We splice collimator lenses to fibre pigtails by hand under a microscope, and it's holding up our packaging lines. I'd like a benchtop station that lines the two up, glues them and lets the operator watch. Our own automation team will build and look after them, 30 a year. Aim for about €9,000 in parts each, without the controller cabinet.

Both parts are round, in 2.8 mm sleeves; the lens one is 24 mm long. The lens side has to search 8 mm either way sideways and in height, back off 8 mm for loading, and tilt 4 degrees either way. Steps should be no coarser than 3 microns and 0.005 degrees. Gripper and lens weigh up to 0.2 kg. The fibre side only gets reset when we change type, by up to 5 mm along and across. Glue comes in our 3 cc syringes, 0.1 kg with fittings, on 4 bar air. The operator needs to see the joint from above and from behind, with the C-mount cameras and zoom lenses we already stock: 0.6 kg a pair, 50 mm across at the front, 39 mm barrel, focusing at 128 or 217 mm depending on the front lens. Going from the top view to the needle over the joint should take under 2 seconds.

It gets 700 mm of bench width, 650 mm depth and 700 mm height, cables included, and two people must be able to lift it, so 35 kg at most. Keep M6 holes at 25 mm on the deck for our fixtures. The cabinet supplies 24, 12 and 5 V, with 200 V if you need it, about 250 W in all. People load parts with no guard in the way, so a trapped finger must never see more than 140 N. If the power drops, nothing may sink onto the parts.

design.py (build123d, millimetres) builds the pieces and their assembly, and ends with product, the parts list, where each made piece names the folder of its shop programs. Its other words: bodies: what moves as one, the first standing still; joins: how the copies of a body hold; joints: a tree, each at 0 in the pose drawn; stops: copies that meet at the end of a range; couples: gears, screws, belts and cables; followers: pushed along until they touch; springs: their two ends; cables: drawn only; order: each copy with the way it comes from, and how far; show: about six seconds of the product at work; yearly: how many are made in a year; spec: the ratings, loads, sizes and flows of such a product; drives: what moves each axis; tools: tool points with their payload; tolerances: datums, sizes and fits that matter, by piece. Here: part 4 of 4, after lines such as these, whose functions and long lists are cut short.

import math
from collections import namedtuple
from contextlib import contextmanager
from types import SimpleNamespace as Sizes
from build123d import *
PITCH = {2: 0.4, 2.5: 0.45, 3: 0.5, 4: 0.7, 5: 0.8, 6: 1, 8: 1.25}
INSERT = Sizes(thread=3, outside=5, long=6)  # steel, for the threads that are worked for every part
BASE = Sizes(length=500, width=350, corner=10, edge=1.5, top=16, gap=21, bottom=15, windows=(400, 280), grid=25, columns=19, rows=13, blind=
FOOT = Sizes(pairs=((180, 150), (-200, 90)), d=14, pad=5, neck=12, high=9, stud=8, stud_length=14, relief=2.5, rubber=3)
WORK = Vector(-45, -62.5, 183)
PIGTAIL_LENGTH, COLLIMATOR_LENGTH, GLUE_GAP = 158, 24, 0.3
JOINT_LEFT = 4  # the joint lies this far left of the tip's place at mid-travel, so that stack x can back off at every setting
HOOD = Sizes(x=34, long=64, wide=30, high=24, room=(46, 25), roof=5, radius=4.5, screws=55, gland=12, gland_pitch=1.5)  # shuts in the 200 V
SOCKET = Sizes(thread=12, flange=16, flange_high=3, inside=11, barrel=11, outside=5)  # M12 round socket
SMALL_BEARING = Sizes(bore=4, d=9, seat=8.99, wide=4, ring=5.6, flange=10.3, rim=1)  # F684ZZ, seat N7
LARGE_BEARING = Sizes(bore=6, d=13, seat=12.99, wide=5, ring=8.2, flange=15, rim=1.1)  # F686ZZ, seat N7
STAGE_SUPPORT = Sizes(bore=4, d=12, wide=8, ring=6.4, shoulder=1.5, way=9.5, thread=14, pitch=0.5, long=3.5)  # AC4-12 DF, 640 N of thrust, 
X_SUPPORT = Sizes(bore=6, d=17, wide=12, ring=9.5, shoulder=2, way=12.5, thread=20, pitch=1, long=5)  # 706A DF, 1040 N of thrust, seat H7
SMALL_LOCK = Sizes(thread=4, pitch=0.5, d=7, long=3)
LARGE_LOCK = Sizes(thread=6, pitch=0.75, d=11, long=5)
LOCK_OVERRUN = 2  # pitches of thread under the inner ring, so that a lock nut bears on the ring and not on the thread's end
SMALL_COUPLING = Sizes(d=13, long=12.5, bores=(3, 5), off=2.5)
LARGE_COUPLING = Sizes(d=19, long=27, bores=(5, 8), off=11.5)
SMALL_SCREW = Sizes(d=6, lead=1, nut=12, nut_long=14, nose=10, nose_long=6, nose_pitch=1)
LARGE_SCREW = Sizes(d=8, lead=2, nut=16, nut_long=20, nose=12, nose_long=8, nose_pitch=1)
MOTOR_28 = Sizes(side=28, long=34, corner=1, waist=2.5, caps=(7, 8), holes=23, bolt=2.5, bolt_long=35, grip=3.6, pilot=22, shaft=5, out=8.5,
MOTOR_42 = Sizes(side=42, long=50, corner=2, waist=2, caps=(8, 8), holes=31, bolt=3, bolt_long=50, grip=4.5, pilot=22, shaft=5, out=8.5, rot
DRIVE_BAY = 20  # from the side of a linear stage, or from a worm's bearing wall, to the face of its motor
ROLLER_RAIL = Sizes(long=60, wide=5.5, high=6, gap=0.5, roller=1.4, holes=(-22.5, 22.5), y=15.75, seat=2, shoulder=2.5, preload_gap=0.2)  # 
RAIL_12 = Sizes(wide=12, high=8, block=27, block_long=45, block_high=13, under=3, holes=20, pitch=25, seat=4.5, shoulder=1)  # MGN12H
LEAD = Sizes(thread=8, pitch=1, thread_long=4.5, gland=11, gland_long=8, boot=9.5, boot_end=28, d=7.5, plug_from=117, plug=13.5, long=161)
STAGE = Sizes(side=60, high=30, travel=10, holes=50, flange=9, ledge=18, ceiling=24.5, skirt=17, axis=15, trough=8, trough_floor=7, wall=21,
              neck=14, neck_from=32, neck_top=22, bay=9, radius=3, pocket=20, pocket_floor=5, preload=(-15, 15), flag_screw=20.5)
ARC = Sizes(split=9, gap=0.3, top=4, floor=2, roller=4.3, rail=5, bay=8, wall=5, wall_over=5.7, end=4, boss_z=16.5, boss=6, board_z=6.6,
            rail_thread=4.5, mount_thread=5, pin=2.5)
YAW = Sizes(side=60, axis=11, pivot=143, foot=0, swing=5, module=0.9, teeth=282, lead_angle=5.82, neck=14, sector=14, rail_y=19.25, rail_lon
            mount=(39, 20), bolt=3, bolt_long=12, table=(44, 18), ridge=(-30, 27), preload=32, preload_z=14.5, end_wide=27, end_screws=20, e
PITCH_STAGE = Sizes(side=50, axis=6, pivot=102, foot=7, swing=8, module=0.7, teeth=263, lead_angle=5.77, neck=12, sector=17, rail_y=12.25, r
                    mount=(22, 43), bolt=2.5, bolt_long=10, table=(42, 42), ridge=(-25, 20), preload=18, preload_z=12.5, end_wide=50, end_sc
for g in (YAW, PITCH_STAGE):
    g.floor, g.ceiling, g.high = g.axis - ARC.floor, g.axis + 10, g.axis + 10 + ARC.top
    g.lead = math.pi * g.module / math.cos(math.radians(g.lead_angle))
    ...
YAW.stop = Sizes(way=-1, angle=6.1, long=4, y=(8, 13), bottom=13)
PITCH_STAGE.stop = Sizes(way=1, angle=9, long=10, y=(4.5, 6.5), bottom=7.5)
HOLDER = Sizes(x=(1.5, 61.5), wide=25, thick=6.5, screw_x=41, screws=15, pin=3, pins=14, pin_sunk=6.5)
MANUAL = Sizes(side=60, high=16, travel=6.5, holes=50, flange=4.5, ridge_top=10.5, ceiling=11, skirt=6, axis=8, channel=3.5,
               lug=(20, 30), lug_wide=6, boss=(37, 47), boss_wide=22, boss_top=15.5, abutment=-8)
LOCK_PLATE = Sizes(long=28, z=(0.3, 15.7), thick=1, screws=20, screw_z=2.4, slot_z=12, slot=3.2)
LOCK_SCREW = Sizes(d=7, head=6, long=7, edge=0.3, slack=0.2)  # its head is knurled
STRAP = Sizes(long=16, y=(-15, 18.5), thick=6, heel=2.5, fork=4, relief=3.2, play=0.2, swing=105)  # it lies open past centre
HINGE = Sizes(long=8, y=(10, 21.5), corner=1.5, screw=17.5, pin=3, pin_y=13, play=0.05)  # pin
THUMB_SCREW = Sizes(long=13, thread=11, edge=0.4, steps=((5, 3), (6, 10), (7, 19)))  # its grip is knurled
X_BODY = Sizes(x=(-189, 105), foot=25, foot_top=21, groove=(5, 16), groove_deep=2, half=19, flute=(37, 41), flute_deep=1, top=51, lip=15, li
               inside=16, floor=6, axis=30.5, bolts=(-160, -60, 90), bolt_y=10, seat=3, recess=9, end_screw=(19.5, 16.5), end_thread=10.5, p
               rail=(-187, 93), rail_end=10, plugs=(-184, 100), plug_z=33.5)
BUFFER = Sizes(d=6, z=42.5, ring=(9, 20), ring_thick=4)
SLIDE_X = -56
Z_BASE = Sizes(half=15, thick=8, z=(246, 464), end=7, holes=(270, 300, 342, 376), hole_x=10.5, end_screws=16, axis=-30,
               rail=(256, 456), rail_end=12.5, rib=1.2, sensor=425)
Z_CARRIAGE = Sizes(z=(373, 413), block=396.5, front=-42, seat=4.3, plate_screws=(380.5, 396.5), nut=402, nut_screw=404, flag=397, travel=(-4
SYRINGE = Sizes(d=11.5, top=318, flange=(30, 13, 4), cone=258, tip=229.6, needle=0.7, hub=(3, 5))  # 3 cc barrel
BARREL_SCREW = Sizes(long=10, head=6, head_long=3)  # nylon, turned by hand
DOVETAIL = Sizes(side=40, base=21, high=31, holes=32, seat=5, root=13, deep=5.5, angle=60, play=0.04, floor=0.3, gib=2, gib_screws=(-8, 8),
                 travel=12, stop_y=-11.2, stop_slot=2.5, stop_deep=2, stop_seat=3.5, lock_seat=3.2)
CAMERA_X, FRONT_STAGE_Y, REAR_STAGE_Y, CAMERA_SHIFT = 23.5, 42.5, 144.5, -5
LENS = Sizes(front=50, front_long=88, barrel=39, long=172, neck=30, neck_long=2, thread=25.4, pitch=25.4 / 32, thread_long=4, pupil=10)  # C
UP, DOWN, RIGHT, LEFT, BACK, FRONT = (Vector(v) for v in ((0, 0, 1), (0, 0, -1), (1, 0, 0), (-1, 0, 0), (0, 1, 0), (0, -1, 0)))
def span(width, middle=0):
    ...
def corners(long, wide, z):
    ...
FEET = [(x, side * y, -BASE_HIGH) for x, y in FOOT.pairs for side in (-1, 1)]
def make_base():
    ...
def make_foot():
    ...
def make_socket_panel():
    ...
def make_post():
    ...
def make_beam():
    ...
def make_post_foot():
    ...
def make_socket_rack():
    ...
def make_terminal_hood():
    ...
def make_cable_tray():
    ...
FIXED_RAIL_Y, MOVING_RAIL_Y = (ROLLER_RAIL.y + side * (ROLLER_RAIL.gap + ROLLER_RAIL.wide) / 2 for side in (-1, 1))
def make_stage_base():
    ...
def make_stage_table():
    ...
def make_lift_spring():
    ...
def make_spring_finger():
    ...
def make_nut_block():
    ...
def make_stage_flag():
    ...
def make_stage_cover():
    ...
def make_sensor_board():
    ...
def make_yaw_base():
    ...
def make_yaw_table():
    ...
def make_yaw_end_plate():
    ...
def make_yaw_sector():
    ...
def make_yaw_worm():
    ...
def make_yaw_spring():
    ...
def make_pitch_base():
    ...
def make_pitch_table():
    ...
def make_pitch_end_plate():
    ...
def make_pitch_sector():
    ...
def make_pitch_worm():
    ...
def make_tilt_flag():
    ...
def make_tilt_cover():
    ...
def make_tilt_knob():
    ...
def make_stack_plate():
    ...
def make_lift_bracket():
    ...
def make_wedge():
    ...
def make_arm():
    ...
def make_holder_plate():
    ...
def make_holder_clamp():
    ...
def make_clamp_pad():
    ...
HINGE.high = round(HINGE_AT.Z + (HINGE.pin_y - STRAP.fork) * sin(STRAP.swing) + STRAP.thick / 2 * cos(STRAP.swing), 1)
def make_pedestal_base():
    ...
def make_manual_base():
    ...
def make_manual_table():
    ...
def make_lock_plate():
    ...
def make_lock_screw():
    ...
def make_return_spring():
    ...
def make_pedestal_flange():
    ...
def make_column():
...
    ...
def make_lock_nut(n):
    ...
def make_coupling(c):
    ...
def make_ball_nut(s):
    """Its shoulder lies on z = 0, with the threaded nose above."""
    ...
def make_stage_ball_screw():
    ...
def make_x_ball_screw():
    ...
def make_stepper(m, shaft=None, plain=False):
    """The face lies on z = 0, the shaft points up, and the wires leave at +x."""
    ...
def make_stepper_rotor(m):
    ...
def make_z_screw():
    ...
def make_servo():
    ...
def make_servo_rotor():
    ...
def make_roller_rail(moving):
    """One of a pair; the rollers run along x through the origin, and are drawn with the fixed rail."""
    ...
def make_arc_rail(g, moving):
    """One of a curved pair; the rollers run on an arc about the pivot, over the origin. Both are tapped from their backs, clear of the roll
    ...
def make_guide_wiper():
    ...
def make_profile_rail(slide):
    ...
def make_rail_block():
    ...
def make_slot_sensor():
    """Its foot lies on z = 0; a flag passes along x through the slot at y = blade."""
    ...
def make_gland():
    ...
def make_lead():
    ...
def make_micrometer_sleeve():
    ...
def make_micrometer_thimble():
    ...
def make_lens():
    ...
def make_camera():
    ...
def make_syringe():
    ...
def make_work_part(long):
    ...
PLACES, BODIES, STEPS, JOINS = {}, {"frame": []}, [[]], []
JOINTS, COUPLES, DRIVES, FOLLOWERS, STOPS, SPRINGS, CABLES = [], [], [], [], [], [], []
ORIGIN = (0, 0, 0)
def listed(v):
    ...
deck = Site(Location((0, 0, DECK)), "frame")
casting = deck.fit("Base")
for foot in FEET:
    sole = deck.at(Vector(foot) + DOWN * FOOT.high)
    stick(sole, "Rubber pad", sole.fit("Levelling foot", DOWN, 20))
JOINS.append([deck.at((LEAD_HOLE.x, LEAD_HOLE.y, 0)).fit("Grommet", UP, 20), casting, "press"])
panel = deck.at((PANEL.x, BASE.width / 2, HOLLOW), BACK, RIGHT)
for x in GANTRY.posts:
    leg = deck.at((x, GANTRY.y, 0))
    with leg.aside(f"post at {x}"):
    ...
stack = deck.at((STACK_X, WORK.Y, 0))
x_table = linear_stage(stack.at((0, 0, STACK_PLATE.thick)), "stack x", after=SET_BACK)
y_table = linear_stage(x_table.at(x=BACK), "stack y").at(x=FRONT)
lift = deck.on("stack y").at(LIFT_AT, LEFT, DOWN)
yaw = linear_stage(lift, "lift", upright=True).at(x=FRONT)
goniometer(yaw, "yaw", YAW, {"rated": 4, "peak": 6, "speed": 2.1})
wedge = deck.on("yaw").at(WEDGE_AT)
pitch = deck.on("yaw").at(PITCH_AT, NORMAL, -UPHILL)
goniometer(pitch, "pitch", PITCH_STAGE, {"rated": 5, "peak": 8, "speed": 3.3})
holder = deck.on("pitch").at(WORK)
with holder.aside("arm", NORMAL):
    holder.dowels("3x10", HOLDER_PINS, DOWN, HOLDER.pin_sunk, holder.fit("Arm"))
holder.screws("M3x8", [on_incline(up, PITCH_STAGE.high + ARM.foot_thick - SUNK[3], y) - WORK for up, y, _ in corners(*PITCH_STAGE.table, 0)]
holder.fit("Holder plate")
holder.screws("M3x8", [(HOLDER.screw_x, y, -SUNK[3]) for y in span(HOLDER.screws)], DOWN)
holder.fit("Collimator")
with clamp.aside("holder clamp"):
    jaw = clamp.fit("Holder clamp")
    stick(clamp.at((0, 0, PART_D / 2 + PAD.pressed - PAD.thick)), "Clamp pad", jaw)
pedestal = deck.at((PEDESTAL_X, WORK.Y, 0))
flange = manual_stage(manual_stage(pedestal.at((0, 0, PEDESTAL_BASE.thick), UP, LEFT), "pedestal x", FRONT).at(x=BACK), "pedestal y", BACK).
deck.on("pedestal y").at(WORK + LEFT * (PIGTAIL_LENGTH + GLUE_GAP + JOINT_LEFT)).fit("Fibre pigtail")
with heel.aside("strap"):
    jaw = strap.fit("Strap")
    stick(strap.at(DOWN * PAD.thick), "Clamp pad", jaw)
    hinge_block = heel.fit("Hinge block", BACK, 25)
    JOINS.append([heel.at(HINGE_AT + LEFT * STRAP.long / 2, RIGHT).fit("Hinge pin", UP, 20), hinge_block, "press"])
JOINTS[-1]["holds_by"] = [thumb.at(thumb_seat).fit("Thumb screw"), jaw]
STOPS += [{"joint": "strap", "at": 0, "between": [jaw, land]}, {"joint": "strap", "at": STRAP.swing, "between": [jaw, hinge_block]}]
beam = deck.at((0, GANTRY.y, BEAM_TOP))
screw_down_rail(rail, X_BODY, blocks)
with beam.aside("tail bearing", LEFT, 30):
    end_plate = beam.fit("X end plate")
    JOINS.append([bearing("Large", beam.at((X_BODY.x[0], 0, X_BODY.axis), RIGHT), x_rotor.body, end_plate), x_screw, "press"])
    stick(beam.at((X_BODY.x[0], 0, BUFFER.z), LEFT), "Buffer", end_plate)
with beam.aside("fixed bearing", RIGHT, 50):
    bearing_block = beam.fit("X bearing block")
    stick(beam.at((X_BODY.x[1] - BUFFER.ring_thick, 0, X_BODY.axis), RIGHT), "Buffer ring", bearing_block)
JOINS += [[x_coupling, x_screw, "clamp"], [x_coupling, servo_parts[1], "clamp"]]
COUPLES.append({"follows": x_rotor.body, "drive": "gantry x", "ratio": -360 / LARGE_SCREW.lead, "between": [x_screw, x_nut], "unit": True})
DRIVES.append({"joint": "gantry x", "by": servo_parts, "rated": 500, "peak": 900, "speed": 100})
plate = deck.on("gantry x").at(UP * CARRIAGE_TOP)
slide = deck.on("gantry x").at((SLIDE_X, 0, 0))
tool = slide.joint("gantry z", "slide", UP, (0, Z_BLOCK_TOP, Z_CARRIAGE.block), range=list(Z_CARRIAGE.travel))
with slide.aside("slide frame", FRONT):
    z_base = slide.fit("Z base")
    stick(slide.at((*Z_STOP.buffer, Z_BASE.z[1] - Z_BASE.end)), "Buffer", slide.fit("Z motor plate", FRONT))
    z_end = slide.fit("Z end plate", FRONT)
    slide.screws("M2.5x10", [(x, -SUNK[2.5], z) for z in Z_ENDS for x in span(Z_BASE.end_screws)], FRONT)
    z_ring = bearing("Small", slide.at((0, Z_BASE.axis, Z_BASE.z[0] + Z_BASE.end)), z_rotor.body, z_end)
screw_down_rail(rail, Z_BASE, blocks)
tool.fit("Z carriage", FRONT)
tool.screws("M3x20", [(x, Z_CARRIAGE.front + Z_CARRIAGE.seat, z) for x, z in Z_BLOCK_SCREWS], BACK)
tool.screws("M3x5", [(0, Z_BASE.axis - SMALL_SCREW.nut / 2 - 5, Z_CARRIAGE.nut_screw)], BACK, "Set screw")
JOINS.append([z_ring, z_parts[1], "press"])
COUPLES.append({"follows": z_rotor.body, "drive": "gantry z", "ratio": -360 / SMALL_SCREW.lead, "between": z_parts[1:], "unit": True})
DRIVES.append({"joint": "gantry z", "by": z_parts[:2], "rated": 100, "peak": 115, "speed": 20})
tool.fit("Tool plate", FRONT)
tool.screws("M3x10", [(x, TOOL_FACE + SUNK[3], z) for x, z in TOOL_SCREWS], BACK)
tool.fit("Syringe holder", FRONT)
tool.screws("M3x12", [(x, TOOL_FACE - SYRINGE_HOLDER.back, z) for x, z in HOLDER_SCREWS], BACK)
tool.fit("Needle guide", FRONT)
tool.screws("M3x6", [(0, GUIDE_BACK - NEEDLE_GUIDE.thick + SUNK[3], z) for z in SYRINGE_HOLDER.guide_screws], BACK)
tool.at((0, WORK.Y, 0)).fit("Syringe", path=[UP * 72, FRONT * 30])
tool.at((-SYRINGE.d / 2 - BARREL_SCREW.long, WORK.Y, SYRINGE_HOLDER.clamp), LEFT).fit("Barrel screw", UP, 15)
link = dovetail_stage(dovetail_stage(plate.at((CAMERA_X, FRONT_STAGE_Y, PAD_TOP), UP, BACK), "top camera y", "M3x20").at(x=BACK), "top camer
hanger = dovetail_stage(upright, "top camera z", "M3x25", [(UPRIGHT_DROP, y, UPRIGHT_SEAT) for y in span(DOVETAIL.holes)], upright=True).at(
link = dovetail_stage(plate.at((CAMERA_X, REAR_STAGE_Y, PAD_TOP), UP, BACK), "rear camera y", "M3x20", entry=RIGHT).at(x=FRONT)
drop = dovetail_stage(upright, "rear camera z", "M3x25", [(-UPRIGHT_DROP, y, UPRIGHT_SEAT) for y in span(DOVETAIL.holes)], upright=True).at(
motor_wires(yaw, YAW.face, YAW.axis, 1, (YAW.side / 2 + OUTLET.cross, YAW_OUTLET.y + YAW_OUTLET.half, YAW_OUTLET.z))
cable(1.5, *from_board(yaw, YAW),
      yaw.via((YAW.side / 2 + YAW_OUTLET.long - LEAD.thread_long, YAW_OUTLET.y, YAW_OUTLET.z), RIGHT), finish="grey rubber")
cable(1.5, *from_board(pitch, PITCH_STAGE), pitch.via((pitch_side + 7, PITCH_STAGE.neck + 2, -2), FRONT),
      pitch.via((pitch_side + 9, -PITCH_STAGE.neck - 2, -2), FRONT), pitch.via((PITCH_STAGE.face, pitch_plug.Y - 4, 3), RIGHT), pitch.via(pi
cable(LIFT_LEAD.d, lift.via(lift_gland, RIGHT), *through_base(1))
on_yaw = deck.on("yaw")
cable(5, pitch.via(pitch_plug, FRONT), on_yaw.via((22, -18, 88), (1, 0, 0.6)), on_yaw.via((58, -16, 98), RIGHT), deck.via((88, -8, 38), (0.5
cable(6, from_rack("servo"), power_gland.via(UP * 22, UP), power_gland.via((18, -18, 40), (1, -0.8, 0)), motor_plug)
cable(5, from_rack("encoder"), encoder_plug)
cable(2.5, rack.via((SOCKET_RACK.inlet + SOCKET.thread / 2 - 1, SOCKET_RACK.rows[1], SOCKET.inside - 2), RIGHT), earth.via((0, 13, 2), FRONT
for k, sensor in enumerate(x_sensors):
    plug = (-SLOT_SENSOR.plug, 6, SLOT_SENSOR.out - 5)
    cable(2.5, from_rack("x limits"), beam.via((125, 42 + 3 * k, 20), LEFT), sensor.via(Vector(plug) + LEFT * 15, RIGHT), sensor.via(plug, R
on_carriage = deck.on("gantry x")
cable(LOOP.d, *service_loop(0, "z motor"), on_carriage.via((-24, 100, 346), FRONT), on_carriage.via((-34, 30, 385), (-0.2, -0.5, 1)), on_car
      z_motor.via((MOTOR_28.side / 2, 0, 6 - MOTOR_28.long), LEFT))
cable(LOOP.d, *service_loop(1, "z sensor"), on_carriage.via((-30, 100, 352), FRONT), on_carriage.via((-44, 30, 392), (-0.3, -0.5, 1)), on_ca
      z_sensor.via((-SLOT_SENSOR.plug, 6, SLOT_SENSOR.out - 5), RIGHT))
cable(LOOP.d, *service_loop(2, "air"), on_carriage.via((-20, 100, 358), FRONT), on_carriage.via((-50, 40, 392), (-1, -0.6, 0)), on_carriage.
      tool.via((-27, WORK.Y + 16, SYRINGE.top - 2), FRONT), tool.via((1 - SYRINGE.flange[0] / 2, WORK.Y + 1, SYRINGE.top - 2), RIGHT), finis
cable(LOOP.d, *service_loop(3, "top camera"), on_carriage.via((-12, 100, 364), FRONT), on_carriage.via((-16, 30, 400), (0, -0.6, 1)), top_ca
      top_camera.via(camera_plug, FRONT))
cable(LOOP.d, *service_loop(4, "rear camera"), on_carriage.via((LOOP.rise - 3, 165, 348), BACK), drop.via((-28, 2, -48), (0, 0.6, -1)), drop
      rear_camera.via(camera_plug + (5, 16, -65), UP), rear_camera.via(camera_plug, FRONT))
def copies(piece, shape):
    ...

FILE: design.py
if __name__ == "__main__":
    assembly = Compound(children=[
        *copies("Base", make_base()),  # Base
        *copies("Levelling foot", make_foot()),  # Levelling foot
        *copies("Rubber pad", make_rubber_pad(FOOT.neck)),  # Rubber pad
        *copies("Grommet", make_grommet()),  # Grommet
        *copies("Socket panel", make_socket_panel()),  # Socket panel
        *copies("Socket", make_socket()),  # Socket
        *copies("Post foot", make_post_foot()),  # Post foot
        *copies("Post", make_post()),  # Post
        *copies("Stack plate", make_stack_plate()),  # Stack plate
        *copies("Stage base", make_stage_base()),  # Stage base
        *copies("Small bearing outer ring", make_bearing_outer(SMALL_BEARING)),  # Small bearing outer ring
        *copies("Small bearing inner ring", make_bearing_inner(SMALL_BEARING)),  # Small bearing inner ring
        *copies("Stage ball screw", make_stage_ball_screw()),  # Stage ball screw
        *copies("Small ball nut", make_ball_nut(SMALL_SCREW)),  # Small ball nut
        *copies("Nut block", make_nut_block()),  # Nut block
        *copies("Small support outer rings", make_support_outer(STAGE_SUPPORT)),  # Small support outer rings
        *copies("Small support inner rings", make_ring(STAGE_SUPPORT.bore, STAGE_SUPPORT.ring, STAGE_SUPPORT.wide)),  # Small support inner rings
        *copies("Small bearing ring", make_bearing_ring(STAGE_SUPPORT)),  # Small bearing ring
        *copies("Small lock nut", make_lock_nut(SMALL_LOCK)),  # Small lock nut
        *copies("Stage stepper", make_stepper(MOTOR_28)),  # Stage stepper
        *copies("Stage stepper rotor", make_stepper_rotor(MOTOR_28)),  # Stage stepper rotor
        *copies("Small coupling", make_coupling(SMALL_COUPLING)),  # Small coupling
        *copies("Wire bush", make_wire_bush()),  # Wire bush
        *copies("Sensor board", make_sensor_board()),  # Sensor board
        *copies("Roller guide fixed rail", make_roller_rail(moving=False)),  # Roller guide fixed rail
        *copies("Roller guide moving rail", make_roller_rail(moving=True)),  # Roller guide moving rail
        *copies("Stage table", make_stage_table()),  # Stage table
        *copies("Stage flag", make_stage_flag()),  # Stage flag
        *copies("Stage cover", make_stage_cover()),  # Stage cover
        *copies("Stage lead", make_lead()),  # Stage lead
        *copies("Lift bracket", make_lift_bracket()),  # Lift bracket
        *copies("Lift spring", make_lift_spring()),  # Lift spring
        *copies("Spring finger", make_spring_finger()),  # Spring finger
        *copies("Lead gland", make_gland()),  # Lead gland
        *copies("Yaw base", make_yaw_base()),  # Yaw base
        *copies("Yaw worm", make_yaw_worm()),  # Yaw worm
        *copies("Yaw end plate", make_yaw_end_plate()),  # Yaw end plate
        *copies("Tilt knob", make_tilt_knob()),  # Tilt knob
        *copies("Yaw guide wiper", make_guide_wiper()),  # Yaw guide wiper
        *copies("Yaw guide fixed rail", make_arc_rail(YAW, moving=False)),  # Yaw guide fixed rail
        *copies("Yaw guide moving rail", make_arc_rail(YAW, moving=True)),  # Yaw guide moving rail
        *copies("Yaw spring", make_yaw_spring()),  # Yaw spring
        *copies("Yaw sector", make_yaw_sector()),  # Yaw sector
        *copies("Yaw table", make_yaw_table()),  # Yaw table
        *copies("Tilt flag", make_tilt_flag()),  # Tilt flag
        *copies("Tilt cover", make_tilt_cover()),  # Tilt cover
        *copies("Wedge", make_wedge()),  # Wedge
        *copies("Pitch base", make_pitch_base()),  # Pitch base
        *copies("Pitch worm", make_pitch_worm()),  # Pitch worm
        *copies("Pitch end plate", make_pitch_end_plate()),  # Pitch end plate
        *copies("Pitch stepper", make_stepper(MOTOR_42)),  # Pitch stepper
        *copies("Pitch stepper rotor", make_stepper_rotor(MOTOR_42)),  # Pitch stepper rotor
        *copies("Pitch guide fixed rail", make_arc_rail(PITCH_STAGE, moving=False)),  # Pitch guide fixed rail
        *copies("Pitch guide moving rail", make_arc_rail(PITCH_STAGE, moving=True)),  # Pitch guide moving rail
        *copies("Pitch sector", make_pitch_sector()),  # Pitch sector
        *copies("Pitch table", make_pitch_table()),  # Pitch table
        *copies("Arm", make_arm()),  # Arm
        *copies("Holder plate", make_holder_plate()),  # Holder plate
        *copies("Thread insert", make_ring(INSERT.thread, INSERT.outside, INSERT.long)),  # Thread insert
        *copies("Collimator", make_work_part(COLLIMATOR_LENGTH)),  # Collimator
        *copies("Holder clamp", make_holder_clamp()),  # Holder clamp
        *copies("Clamp pad", make_clamp_pad()),  # Clamp pad
        *copies("Pedestal base", make_pedestal_base()),  # Pedestal base
        *copies("Manual base", make_manual_base()),  # Manual base
        *copies("Return spring", make_return_spring()),  # Return spring
        *copies("Manual table", make_manual_table()),  # Manual table
        *copies("Micrometer sleeve", make_micrometer_sleeve()),  # Micrometer sleeve
        *copies("Micrometer thimble", make_micrometer_thimble()),  # Micrometer thimble
        *copies("Lock plate", make_lock_plate()),  # Lock plate
        *copies("Lock screw", make_lock_screw()),  # Lock screw
        *copies("Pedestal flange", make_pedestal_flange()),  # Pedestal flange
        *copies("Column", make_column()),  # Column
        *copies("Fixture block", make_fixture_block()),  # Fixture block
        *copies("V block", make_v_block()),  # V block
        *copies("Fibre pigtail", make_work_part(PIGTAIL_LENGTH)),  # Fibre pigtail
        *copies("Strap", make_strap()),  # Strap
        *copies("Hinge block", make_hinge_block()),  # Hinge block
        *copies("Hinge pin", make_dowel(HINGE.pin, STRAP.long)),  # Hinge pin
        *copies("Thumb screw", make_thumb_screw()),  # Thumb screw
        *copies("Beam", make_beam()),  # Beam
        *copies("T-nut", make_t_nut()),  # T-nut
        *copies("Socket rack", make_socket_rack()),  # Socket rack
        *copies("Power socket", make_socket()),  # Power socket
        *copies("Sensor socket", make_socket()),  # Sensor socket
        *copies("Encoder socket", make_socket()),  # Encoder socket
        *copies("Camera socket", make_socket()),  # Camera socket
        *copies("Air bulkhead", make_socket()),  # Air bulkhead
        *copies("Earth lug", make_earth_lug()),  # Earth lug
        *copies("Terminal hood", make_terminal_hood()),  # Terminal hood
        *copies("Power gland", make_power_gland()),  # Power gland
        *copies("Cable tray", make_cable_tray()),  # Cable tray
        *copies("Cable clip", make_cable_clip()),  # Cable clip
        *copies("X body", make_x_body()),  # X body
        *copies("X rail", make_profile_rail(X_BODY)),  # X rail
        *copies("X rail block", make_rail_block()),  # X rail block
        *copies("X ball screw", make_x_ball_screw()),  # X ball screw
        *copies("Large ball nut", make_ball_nut(LARGE_SCREW)),  # Large ball nut
        *copies("X carriage", make_x_carriage()),  # X carriage
        *copies("X end plate", make_x_end_plate()),  # X end plate
        *copies("Large bearing outer ring", make_bearing_outer(LARGE_BEARING)),  # Large bearing outer ring
        *copies("Large bearing inner ring", make_bearing_inner(LARGE_BEARING)),  # Large bearing inner ring
        *copies("Buffer", make_rubber_pad(BUFFER.d)),  # Buffer
        *copies("X bearing block", make_x_bearing_block()),  # X bearing block
        *copies("Buffer ring", make_ring(*BUFFER.ring, BUFFER.ring_thick)),  # Buffer ring
        *copies("Large support outer rings", make_support_outer(X_SUPPORT)),  # Large support outer rings
        *copies("Large support inner rings", make_ring(X_SUPPORT.bore, X_SUPPORT.ring, X_SUPPORT.wide)),  # Large support inner rings
        *copies("Large bearing ring", make_bearing_ring(X_SUPPORT)),  # Large bearing ring
        *copies("Large lock nut", make_lock_nut(LARGE_LOCK)),  # Large lock nut
        *copies("X coupling housing", make_x_coupling_housing()),  # X coupling housing
        *copies("X motor plate", make_x_motor_plate()),  # X motor plate
        *copies("Servo motor", make_servo()),  # Servo motor
        *copies("Servo rotor", make_servo_rotor()),  # Servo rotor
        *copies("Large coupling", make_coupling(LARGE_COUPLING)),  # Large coupling
        *copies("X cover strip", make_x_cover_strip()),  # X cover strip
        *copies("X table", make_x_table()),  # X table
        *copies("Slot flag", make_slot_flag()),  # Slot flag
        *copies("Slot sensor", make_slot_sensor()),  # Slot sensor
        *copies("Carriage plate", make_carriage_plate()),  # Carriage plate
        *copies("Slide adapter", make_slide_adapter()),  # Slide adapter
        *copies("Z base", make_z_base()),  # Z base
        *copies("Z motor plate", make_z_motor_plate()),  # Z motor plate
        *copies("Z end plate", make_z_end_plate()),  # Z end plate
        *copies("Z rail", make_profile_rail(Z_BASE)),  # Z rail
        *copies("Z rail block", make_rail_block()),  # Z rail block
        *copies("Z carriage", make_z_carriage()),  # Z carriage
        *copies("Z ball nut", make_ball_nut(SMALL_SCREW)),  # Z ball nut
        *copies("Z stepper", make_stepper(MOTOR_28, SMALL_SCREW.d, plain=True)),  # Z stepper
        *copies("Z rotor screw", make_z_screw()),  # Z rotor screw
        *copies("Z flag", make_z_flag()),  # Z flag
        *copies("Tool plate", make_tool_plate()),  # Tool plate
        *copies("Syringe holder", make_syringe_holder()),  # Syringe holder
        *copies("Needle guide", make_needle_guide()),  # Needle guide
        *copies("Syringe", make_syringe()),  # Syringe
        *copies("Barrel screw", make_barrel_screw()),  # Barrel screw
        *copies("Dovetail base", make_dovetail_base()),  # Dovetail base
        *copies("Gib", make_gib()),  # Gib
        *copies("Dovetail table", make_dovetail_table()),  # Dovetail table
        *copies("Rack", make_rack()),  # Rack
        *copies("Pinion", make_pinion()),  # Pinion
        *copies("Knob", make_knob()),  # Knob
        *copies("Top link plate", make_top_link_plate()),  # Top link plate
        *copies("Slotted plate", make_slotted_plate()),  # Slotted plate
        *copies("Lens collar", make_lens_collar()),  # Lens collar
        *copies("Zoom lens", make_lens()),  # Zoom lens
        *copies("Camera", make_camera()),  # Camera
        *copies("Rear link plate", make_rear_link_plate()),  # Rear link plate
        *copies("Drop arm", make_drop_arm()),  # Drop arm
        *copies("Arm foot", make_arm_foot()),  # Arm foot
        *copies("Dowel 2.5x8", make_dowel(2.5, 8)),  # Dowel 2.5x8
        *copies("Dowel 3x10", make_dowel(3, 10)),  # Dowel 3x10
        *copies("Dowel 5x24", make_dowel(5, 24)),  # Dowel 5x24
        *copies("Button screw M2.5x5", make_button_screw(2.5, 5)),  # Button screw M2.5x5
        *copies("Button screw M2.5x8", make_button_screw(2.5, 8)),  # Button screw M2.5x8
        *copies("Button screw M3x4", make_button_screw(3, 4)),  # Button screw M3x4
        *copies("Button screw M4x6", make_button_screw(4, 6)),  # Button screw M4x6
        *copies("Countersunk screw M3x10", make_countersunk_screw(3, 10)),  # Countersunk screw M3x10
        *copies("Screw M2x4", make_screw(2, 4)),  # Screw M2x4
        *copies("Screw M2x5", make_screw(2, 5)),  # Screw M2x5
        *copies("Screw M2x6", make_screw(2, 6)),  # Screw M2x6
        *copies("Screw M2x8", make_screw(2, 8)),  # Screw M2x8
        *copies("Screw M2x12", make_screw(2, 12)),  # Screw M2x12
        *copies("Screw M2.5x6", make_screw(2.5, 6)),  # Screw M2.5x6
        *copies("Screw M2.5x8", make_screw(2.5, 8)),  # Screw M2.5x8
        *copies("Screw M2.5x10", make_screw(2.5, 10)),  # Screw M2.5x10
        *copies("Screw M2.5x35", make_screw(2.5, 35)),  # Screw M2.5x35
        *copies("Screw M3x5", make_screw(3, 5)),  # Screw M3x5
        *copies("Screw M3x6", make_screw(3, 6)),  # Screw M3x6
        *copies("Screw M3x8", make_screw(3, 8)),  # Screw M3x8
        *copies("Screw M3x10", make_screw(3, 10)),  # Screw M3x10
        *copies("Screw M3x12", make_screw(3, 12)),  # Screw M3x12
        *copies("Screw M3x14", make_screw(3, 14)),  # Screw M3x14
        *copies("Screw M3x16", make_screw(3, 16)),  # Screw M3x16
        *copies("Screw M3x20", make_screw(3, 20)),  # Screw M3x20
        *copies("Screw M3x25", make_screw(3, 25)),  # Screw M3x25
        *copies("Screw M3x40", make_screw(3, 40)),  # Screw M3x40
        *copies("Screw M3x50", make_screw(3, 50)),  # Screw M3x50
        *copies("Screw M4x6", make_screw(4, 6)),  # Screw M4x6
        *copies("Screw M4x8", make_screw(4, 8)),  # Screw M4x8
        *copies("Screw M4x10", make_screw(4, 10)),  # Screw M4x10
        *copies("Screw M4x12", make_screw(4, 12)),  # Screw M4x12
        *copies("Screw M4x16", make_screw(4, 16)),  # Screw M4x16
        *copies("Screw M4x55", make_screw(4, 55)),  # Screw M4x55
        *copies("Screw M5x16", make_screw(5, 16)),  # Screw M5x16
        *copies("Screw M5x25", make_screw(5, 25)),  # Screw M5x25
        *copies("Screw M6x16", make_screw(6, 16)),  # Screw M6x16
        *copies("Set screw M2x5", make_set_screw(2, 5)),  # Set screw M2x5
        *copies("Set screw M2x10", make_set_screw(2, 10)),  # Set screw M2x10
        *copies("Set screw M3x5", make_set_screw(3, 5)),  # Set screw M3x5
        *copies("Set screw M3x6", make_set_screw(3, 6)),  # Set screw M3x6
        *copies("Set screw M3x8", make_set_screw(3, 8)),  # Set screw M3x8
        *copies("Set screw M4x10", make_set_screw(4, 10)),  # Set screw M4x10
        *copies("Thread lock screw M2x4", make_screw(2, 4)),  # Thread lock screw M2x4
        *copies("Thread lock screw M2x5", make_screw(2, 5)),  # Thread lock screw M2x5
        *copies("Thread lock screw M2x10", make_screw(2, 10)),  # Thread lock screw M2x10
        *copies("Thread lock screw M3x6", make_screw(3, 6)),  # Thread lock screw M3x6
    ])

# ======== The product
WHITE, GREY, DARK, GREEN = (f"{colour} anodised" for colour in ("#f0eff4", "#8f8f92", "#4c4a50", "#22c032"))
ALLOY, EXTRUDED, CAST, SHEET_ALLOY = "aluminium 6061-T6", "aluminium 6063-T6", "aluminium A356", "aluminium 5052-H32"
INSULATOR = "PC V0"
STAINLESS, SHEET_STEEL = "stainless steel 303", "stainless steel 304"
BRASS, BRONZE, FREE_STEEL = "brass C360", "phosphor bronze", "free-cutting steel 11SMnPb30"
MADE = [
    (CAST, "#f0eff4 paint", "Base"),
    (ALLOY, WHITE, "Socket panel, Post foot, Socket rack, Yaw base, Yaw table, Yaw end plate, Pitch base, Tilt cover, Tilt knob, Wedge, Arm, "
                   "Holder clamp, Pedestal base, Pedestal flange, Column, Hinge block, X end plate, X bearing block, X coupling housing, X motor plate, X carriage, X cover strip, X table, "
                   "Carriage plate, Slide adapter, Tool plate, Syringe holder, Needle guide, Top link plate, Rear link plate, Slotted plate, Drop arm, Arm foot, Lens collar"),
    (EXTRUDED, WHITE, "Post, Beam, X body, Cable tray"),
    (ALLOY, GREY, "Stage base, Stage table, Nut block, Lift bracket, Holder plate, Manual base, Manual table, Z base, Z motor plate, Z end plate, Z carriage, Spring finger"),
    (ALLOY, DARK, "Stack plate, Dovetail base, Dovetail table, Knob"),
    (ALLOY, GREEN, "Pitch table, Pitch end plate, Fixture block, Strap"),
    (STAINLESS, "stainless steel", "Levelling foot, Yaw worm, Pitch worm, V block, Lock screw, Thumb screw"),
    (SHEET_STEEL, "stainless steel", "Stage flag, Tilt flag, Slot flag, Z flag, Lock plate"),
    (SHEET_ALLOY, GREY, "Stage cover"),
    (BRONZE, "bronze", "Yaw sector, Pitch sector"),
    (BRASS, "brass", "Gib"),
    (FREE_STEEL, "blackened steel", "Pinion, Rack"),
    ("spring steel", "steel", "Return spring, Lift spring, Yaw spring"),
    ("silicone", "black rubber", "Clamp pad"),
    ("FR4", "green", "Sensor board"),
    (INSULATOR, "#d8d8dc plastic", "Terminal hood"),
]


def thread(male, d, pitch, start, end):
    return {"male": male, "d": d, "pitch": pitch, "from": listed(start), "to": listed(end)}


def bought(name, finish, grams, *threads, material="steel", **more):
    return {"bought": name, "finish": finish, "material": material, "grams": grams, **({"threads": list(threads)} if threads else {}), **more}


def lock_thread(lock, start, way=1):
    return thread(True, lock.thread, lock.pitch, (start - way * LOCK_OVERRUN * lock.pitch, 0, 0), (start + way * (lock.long + 0.5), 0, 0))


def nose_thread(s):
    return thread(True, s.nose, s.nose_pitch, ORIGIN, (0, 0, s.nose_long))


def tapped(m, points, depth):
    return [thread(False, m, PITCH[m], p, Vector(p) + DOWN * depth) for p in points]


STEPPER_28 = "five-phase stepper motor 28 mm, 0.75 A, 0.05 N m, with hand knob"
STEPPER_42 = "five-phase stepper motor 42 mm, 0.75 A, 0.24 N m, with hand knob"
Z_ACTUATOR = "NEMA 11 stepper motor 0.07 N m with 6 x 1 ball screw shaft and nut"
SERVO_NAME = "AC servo motor 100 W, 0.32 N m, 3000 rpm, 40 mm flange, with 17-bit encoder"
STAGE_SET, X_SET = "ground ball screw 6 x 1 with nut and stop collar", "ground ball screw 8 x 2 with nut"
GUIDE, X_GUIDE, Z_GUIDE = "crossed-roller guide, size 2, 60 long", "profile rail MGN12, 280 long, with two MGN12H blocks", "profile rail MGN12, 200 long, with MGN12H block"
MICROMETER_NAME = "micrometer head 13 mm, stem 9.5, pitch 0.5"
GLAND_THREAD = thread(True, LEAD.thread, LEAD.pitch, ORIGIN, DOWN * LEAD.thread_long)
SOCKET_THREAD = thread(True, SOCKET.thread, 1, ORIGIN, DOWN * SOCKET.inside)

BLOCK_THREADS = tapped(3, corners(RAIL_12.holes, RAIL_12.holes, RAIL_12.block_high), 4.5)
LENS_END = LENS.long + LENS.neck_long
BOUGHT = {
    "Stage stepper": bought(STEPPER_28, GREY, 90), "Stage stepper rotor": bought(STEPPER_28, GREY, 25),
    "Pitch stepper": bought(STEPPER_42, WHITE, 250), "Pitch stepper rotor": bought(STEPPER_42, "steel", 70),
    "Z stepper": bought(Z_ACTUATOR, GREY, 90), "Z rotor screw": bought(Z_ACTUATOR, "steel", 75), "Z ball nut": bought(Z_ACTUATOR, "steel", 11, nose_thread(SMALL_SCREW)),
    "Servo motor": bought(SERVO_NAME, WHITE, 380), "Servo rotor": bought(SERVO_NAME, "steel", 90),
    "Stage ball screw": bought(STAGE_SET, "steel", 13, lock_thread(SMALL_LOCK, STAGE.wall + STAGE_SUPPORT.shoulder + STAGE_SUPPORT.wide)),
    "Small ball nut": bought(STAGE_SET, "steel", 11, nose_thread(SMALL_SCREW)),
    "X ball screw": bought(X_SET, "steel", 122, lock_thread(LARGE_LOCK, X_BODY.x[1] + X_SUPPORT.shoulder + X_SUPPORT.wide)),
    "Large ball nut": bought(X_SET, "steel", 27, nose_thread(LARGE_SCREW)),
    "Roller guide fixed rail": bought(GUIDE, "steel", 15),
    "Roller guide moving rail": bought(GUIDE, "steel", 14, *tapped(3, [(x, MOVING_RAIL_Y - ROLLER_RAIL.y, (ROLLER_RAIL.high + ROLLER_RAIL.gap) / 2) for x in ROLLER_RAIL.holes], ROLLER_RAIL.high)),
    "X rail": bought(X_GUIDE, "steel", 182), "X rail block": bought(X_GUIDE, "steel", 54, *BLOCK_THREADS),
    "Z rail": bought(Z_GUIDE, "steel", 130), "Z rail block": bought(Z_GUIDE, "steel", 54, *BLOCK_THREADS),
    "Small coupling": bought("flexible clamp coupling 13 x 12.5, bores 3 and 5", "aluminium", 4, material="aluminium"),
    "Large coupling": bought("flexible clamp coupling 19 x 27, bores 5 and 8", "aluminium", 16, material="aluminium"),
    "Micrometer sleeve": bought(MICROMETER_NAME, "chrome", 14), "Micrometer thimble": bought(MICROMETER_NAME, "#a8a8aa paint", 26),
    "Stage lead": bought("moulded motor lead with M8 gland and 12-pin round plug, 2 A a pin", "#a8a8aa plastic", 30, GLAND_THREAD, material="PVC"),
    "Lead gland": bought("cable gland M8 x 1 for a 3.5 to 5 mm lead", "nickel", 4, GLAND_THREAD, material="brass"),
    "Socket": bought("M12 round panel socket, A-coded, 12 pins, 30 V, 1.5 A a pin", "nickel", 12, SOCKET_THREAD, material="brass"),
    "Sensor socket": bought("M12 round panel socket, A-coded, 5 pins, 60 V, 4 A a pin", "nickel", 12, SOCKET_THREAD, material="brass"),
    "Encoder socket": bought("M12 round panel socket, A-coded, 8 pins, 30 V, 2 A a pin", "nickel", 12, SOCKET_THREAD, material="brass"),
    "Camera socket": bought("M12 round panel socket, X-coded, 8 pins, 48 V, 0.5 A a pin", "nickel", 12, SOCKET_THREAD, material="brass"),
    "Power gland": {"bought": f"GLAND M{HOOD.gland}"},
    "Power socket": bought("M12 round panel inlet, S-coded, 3 pins and earth, 630 V, 12 A a pin", "nickel", 12, SOCKET_THREAD, material="brass"),
    "Air bulkhead": bought("push-in bulkhead union M12 x 1 for 4 mm air tube", "nickel", 12, SOCKET_THREAD, material="brass"),
    "Earth lug": bought("toothed ring terminal M4 for the protective earth, 1.5 mm2", "nickel", 1, material="copper"),
    "Wire bush": bought("silicone wire bush for a 3.5 mm hole", "black rubber", 0.02, material="silicone"),
    "Cable clip": bought("flat screw-down clip for five 4 mm leads", "black plastic", 1.5, material="PA6"),
    "Hinge pin": {"bought": f"ISO2338 {HINGE.pin}x{STRAP.long}"},
    "Thread insert": bought("stainless thread insert M3, outside M5, 6 long, self-locking", "stainless steel", 0.5, thread(True, INSERT.outside, PITCH[INSERT.outside], ORIGIN, UP * INSERT.long),
                            thread(False, INSERT.thread, PITCH[INSERT.thread], ORIGIN, UP * INSERT.long), material="stainless steel"),
    "Barrel screw": bought("knurled nylon thumb screw M3 x 10", "#f0eff4 plastic", 0.2, thread(True, 3, PITCH[3], DOWN * BARREL_SCREW.long, ORIGIN), material="PA6"),
    "Buffer ring": bought("rubber buffer washer 9 x 20 x 4", "black rubber", 1.2, material="rubber"),
    "Grommet": bought("push-in cable grommet for a 24 mm hole", "#c8c8cc rubber", 3, material="rubber"),
    "Slot sensor": bought("slot photo sensor 5 to 24 V with plug, home and limit switch", DARK, 3, material="PBT"),
    "T-nut": bought("T-nut M4 for slot 6", "zinc steel", 2, thread(False, 4, PITCH[4], DOWN * 0.4, DOWN * 5)),
    # The top lens works at 128 mm and the rear one at 217 mm, each with a front lens to suit; both are drawn as one piece
    "Zoom lens": bought("zoom microscope lens 0.7 to 4.5x, C-mount", WHITE, 420, thread(True, LENS.thread, LENS.pitch, UP * LENS_END, UP * (LENS_END + LENS.thread_long)), material="aluminium"),
    "Camera": bought("C-mount camera, 2 megapixel, 12 V 3 W", WHITE, 160, thread(False, LENS.thread, LENS.pitch, ORIGIN, UP * 8), material="aluminium"),
    "Syringe": bought("3 cc glue syringe with air adapter and 22 gauge needle", "#f0eff4 plastic", 8, material="PP"),
    "Fibre pigtail": bought("fibre pigtail in a 2.8 mm sleeve", "#dcdce0 plastic", 2, material="glass", prop=True),
    "Collimator": bought("collimator lens in a 2.8 mm sleeve", "#dcdce0 plastic", 0.4, material="glass", prop=True),
    "Rubber pad": {"bought": "FOOT 12x3"}, "Buffer": {"bought": f"FOOT {BUFFER.d}x3"},
}
for size, s, lock, code, pair, grams in (("Small", STAGE_SUPPORT, SMALL_LOCK, "F684ZZ", "AC4-12 DF", 0.6), ("Large", X_SUPPORT, LARGE_LOCK, "F686ZZ", "706A DF", 1.7)):
    BOUGHT[f"{size} bearing outer ring"] = bought(f"flanged ball bearing {code}", "steel", grams)
    BOUGHT[f"{size} bearing inner ring"] = bought(f"flanged ball bearing {code}", "steel", grams / 2)
    BOUGHT[f"{size} support outer rings"] = bought(f"matched pair of angular-contact ball bearings {pair}", "steel", 5 * grams)
    BOUGHT[f"{size} support inner rings"] = bought(f"matched pair of angular-contact ball bearings {pair}", "steel", 2 * grams)
    BOUGHT[f"{size} bearing ring"] = bought(f"threaded retaining ring M{s.thread} x {s.pitch}, set with thread lock", "steel", 4 * grams, thread(True, s.thread, s.pitch, ORIGIN, UP * s.long))
    BOUGHT[f"{size} lock nut"] = bought(f"fine-pitch bearing nut M{lock.thread} x {lock.pitch}, set with thread lock", "steel", grams, thread(False, lock.thread, lock.pitch, ORIGIN, UP * lock.long))
for title, g in (("Yaw", YAW), ("Pitch", PITCH_STAGE)):
    guide = f"curved crossed-roller guide, radius {g.roller_r:.0f}, {g.rail_long} long"
    for rail, side, top in (("fixed", -1, g.floor + ARC.rail_thread), ("moving", 1, g.ceiling)):
        holes = [(x - g.foot, side * (ROLLER_RAIL.gap + ARC.rail) / 2, top) for x in g.rail_screws]
        BOUGHT[f"{title} guide {rail} rail"] = bought(guide, "steel", g.rail_long // 3, *tapped(2, holes, ARC.rail_thread))
    if g.knob:
        BOUGHT["Yaw guide wiper"] = bought(guide, "#0c5a22 plastic", 0.1, material="POM")
# Set screws that preload a guide or a gib, or keep a pinion in, are fixed with thread lock once they are set.
STANDARDS = {"Screw": "ISO4762", "Thread lock screw": "ISO4762", "Button screw": "ISO7380", "Countersunk screw": "ISO10642", "Set screw": "ISO4026"}
SCREWS = {name: {"bought": f"{STANDARDS[name.rpartition(' M')[0]]} M{name.rpartition(' M')[2]}"} for name in PLACES if name.rpartition(" M")[0] in STANDARDS}
DOWELS = {name: {"bought": name.replace("Dowel", "ISO2338")} for name in PLACES if name.startswith("Dowel")}
PIECES = {name: {"folder": name.lower().replace(" ", "_"), "material": material, "finish": finish} for material, finish, names in MADE for name in names.split(", ")}
for title, g in (("Yaw", YAW), ("Pitch", PITCH_STAGE)):
    PIECES[f"{title} worm"]["threads"] = [lock_thread(SMALL_LOCK, g.face - DRIVE_BAY + SMALL_BEARING.rim), lock_thread(SMALL_LOCK, g.far - SMALL_BEARING.rim, -1)]
PIECES["Levelling foot"]["threads"] = [thread(True, FOOT.stud, PITCH[FOOT.stud], UP * (FOOT.high + FOOT.relief), UP * (FOOT.high + FOOT.stud_length))]
PIECES["Base"]["threads"] = tapped(FOOT.stud, [Vector(p) + UP * BASE.bottom for p in FEET], BASE.bottom)
PIECES["Lock screw"]["threads"] = [thread(True, 3, PITCH[3], DOWN * LOCK_SCREW.long, DOWN)]
PIECES["Manual table"]["threads"] = [thread(False, 3, PITCH[3], *[out * (MANUAL.side / 2 - deep) + UP * LOCK_PLATE.slot_z for deep in (0, LOCK_SCREW.long)]) for out in (BACK, FRONT)]
PIECES["Thumb screw"]["threads"] = [thread(True, 3, PITCH[3], DOWN * THUMB_SCREW.long, DOWN * (THUMB_SCREW.long - THUMB_SCREW.thread))]
PIECES["Dovetail base"]["threads"] = [thread(False, 3, PITCH[3], (0, DOVETAIL.side / 2, GIB_Z), (0, LOCK_SEAT, GIB_Z))]

# Worm and sector bind if their centres close by 0.08. The worm's bore and the rails' seats are each held to 0.015, and rails and sector hang from one face of the table.
TOLERANCES = {}
for title, g in (("Yaw", YAW), ("Pitch", PITCH_STAGE)):
    bore = [g.face - DRIVE_BAY - ARC.wall / 2, 0, g.axis]
    seats = [{"at": [g.foot, y, g.floor], "place": 0.015} for y in span(2 * g.rail_y)]
    TOLERANCES[f"{title} base"] = {"general": "ISO 2768-mK", "datums": [[g.foot, 0, 0], bore], "features": [{"at": bore, "size": "H7", "position": 0.03, "ra": 0.8}, *seats]}

# One cycle: the top camera comes over the joint, the stack backs off and scans, the needle comes over and doses, and the part returns to the peak.
# At the end the stack goes back to mid-travel.
SHOW = [
    {"move": {"gantry x": WORK.X - JOINT_LEFT - CAMERA_X - CAMERA_SHIFT, "stack x": 8 - JOINT_LEFT}, "seconds": 1.2},
    {"move": {"stack y": 6, "lift": -6, "yaw": 4, "pitch": 6}, "seconds": 0.9},
    {"move": {"stack y": -6, "lift": 5, "yaw": -4, "pitch": -5}, "seconds": 1.1},
    {"move": {"stack y": 0, "lift": 0, "yaw": 0, "pitch": 0, "gantry x": WORK.X - JOINT_LEFT - SLIDE_X}, "seconds": 1.2},
    {"move": {"gantry z": Z_CARRIAGE.travel[0], "stack x": 5 - JOINT_LEFT}, "seconds": 1},
    {"move": {"gantry z": 0}, "seconds": 0.7},
    {"move": {"stack x": -JOINT_LEFT, "gantry x": 0}, "seconds": 0.6},
    {"move": {"stack x": 0}, "seconds": 0.4},
]

product = {
    "name": "Benchtop gantry station for collimator alignment and bonding",
    "yearly": 30,
    "pieces": PIECES | BOUGHT | SCREWS | DOWELS,
    "bodies": BODIES,
    "joins": JOINS,
    "joints": JOINTS,
    "stops": STOPS,
    "couples": COUPLES,
    "followers": FOLLOWERS,
    "springs": SPRINGS,
    "drives": DRIVES,
    "tools": [{"on": "Holder plate-1", "at": holder.point((HOLDER.x[0], 0, 0)), "payload_kg": 0.2},
              {"on": "Syringe-1", "at": tool.point((0, WORK.Y, SYRINGE.tip)), "payload_kg": 0.1}],
    # The controller stands in a cabinet of its own, with the mains switch and a fuse for each rail; the machine's cables end at its plugs and sockets.
    # Its latching stop button drops a contactor that cuts the 24 V motor rail and the servo's supply, and vents the dispenser.
    # 24 V, 6 A from the cabinet: six stepper drivers of 0.75 A a phase. Stack x, stack y and yaw by their own 12-pin leads (2 A a pin), lift and pitch
    #   by the two sockets in the base, gantry z by a socket of the rack (1.5 A a pin).
    #   To spare fingers, the drivers of the stack's slides are set to 45% of that current and gantry z's to 30%: 127 and 119 N.
    # 200 V from the servo driver, 1.1 A rated and 3.3 A peak: gantry x, by the power inlet, whose earth pin is wired to the motor's frame and to the lug on the rack.
    #   An insulating hood shuts in both, and its gland grips the motor's lead. The encoder is on 5 V by a socket of its own.
    #   The gantry has no guard, so the driver's torque limit is set to 0.05 N m: 140 N at the table, which a finger bears; the carriage needs under 70 N.
    # 5 V, 0.5 A: five sensor boards of 30 mA (home and two limits each, in the motor's lead), the two limits of gantry x and the sensor of gantry z
    #   (two rack sockets), to the controller's inputs. These are pulled up, so a broken wire reads as a tripped limit.
    #   Gantry z homes on the edge of its flag: downward if the sensor is shaded, upward if it is clear; its range is counted from there.
    # 12 V, 1 A: two cameras of 3 W, with their data, by two rack sockets. Air to 4 bar from the dispenser's valve: the syringe, by the rack's bulkhead.
    # There are no brakes. Without power the worms lock themselves, the lift rests on its spring, and detent and drag hold the 0.5 mN m of gantry z.
    "cables": CABLES,
    "order": STEPS[0],
    "tolerances": TOLERANCES,
    "show": SHOW,
    "spec": {"grams": 27000,
             "volts": 24, "watts": 250},  # the servo's 100 W of these come at 200 V
}
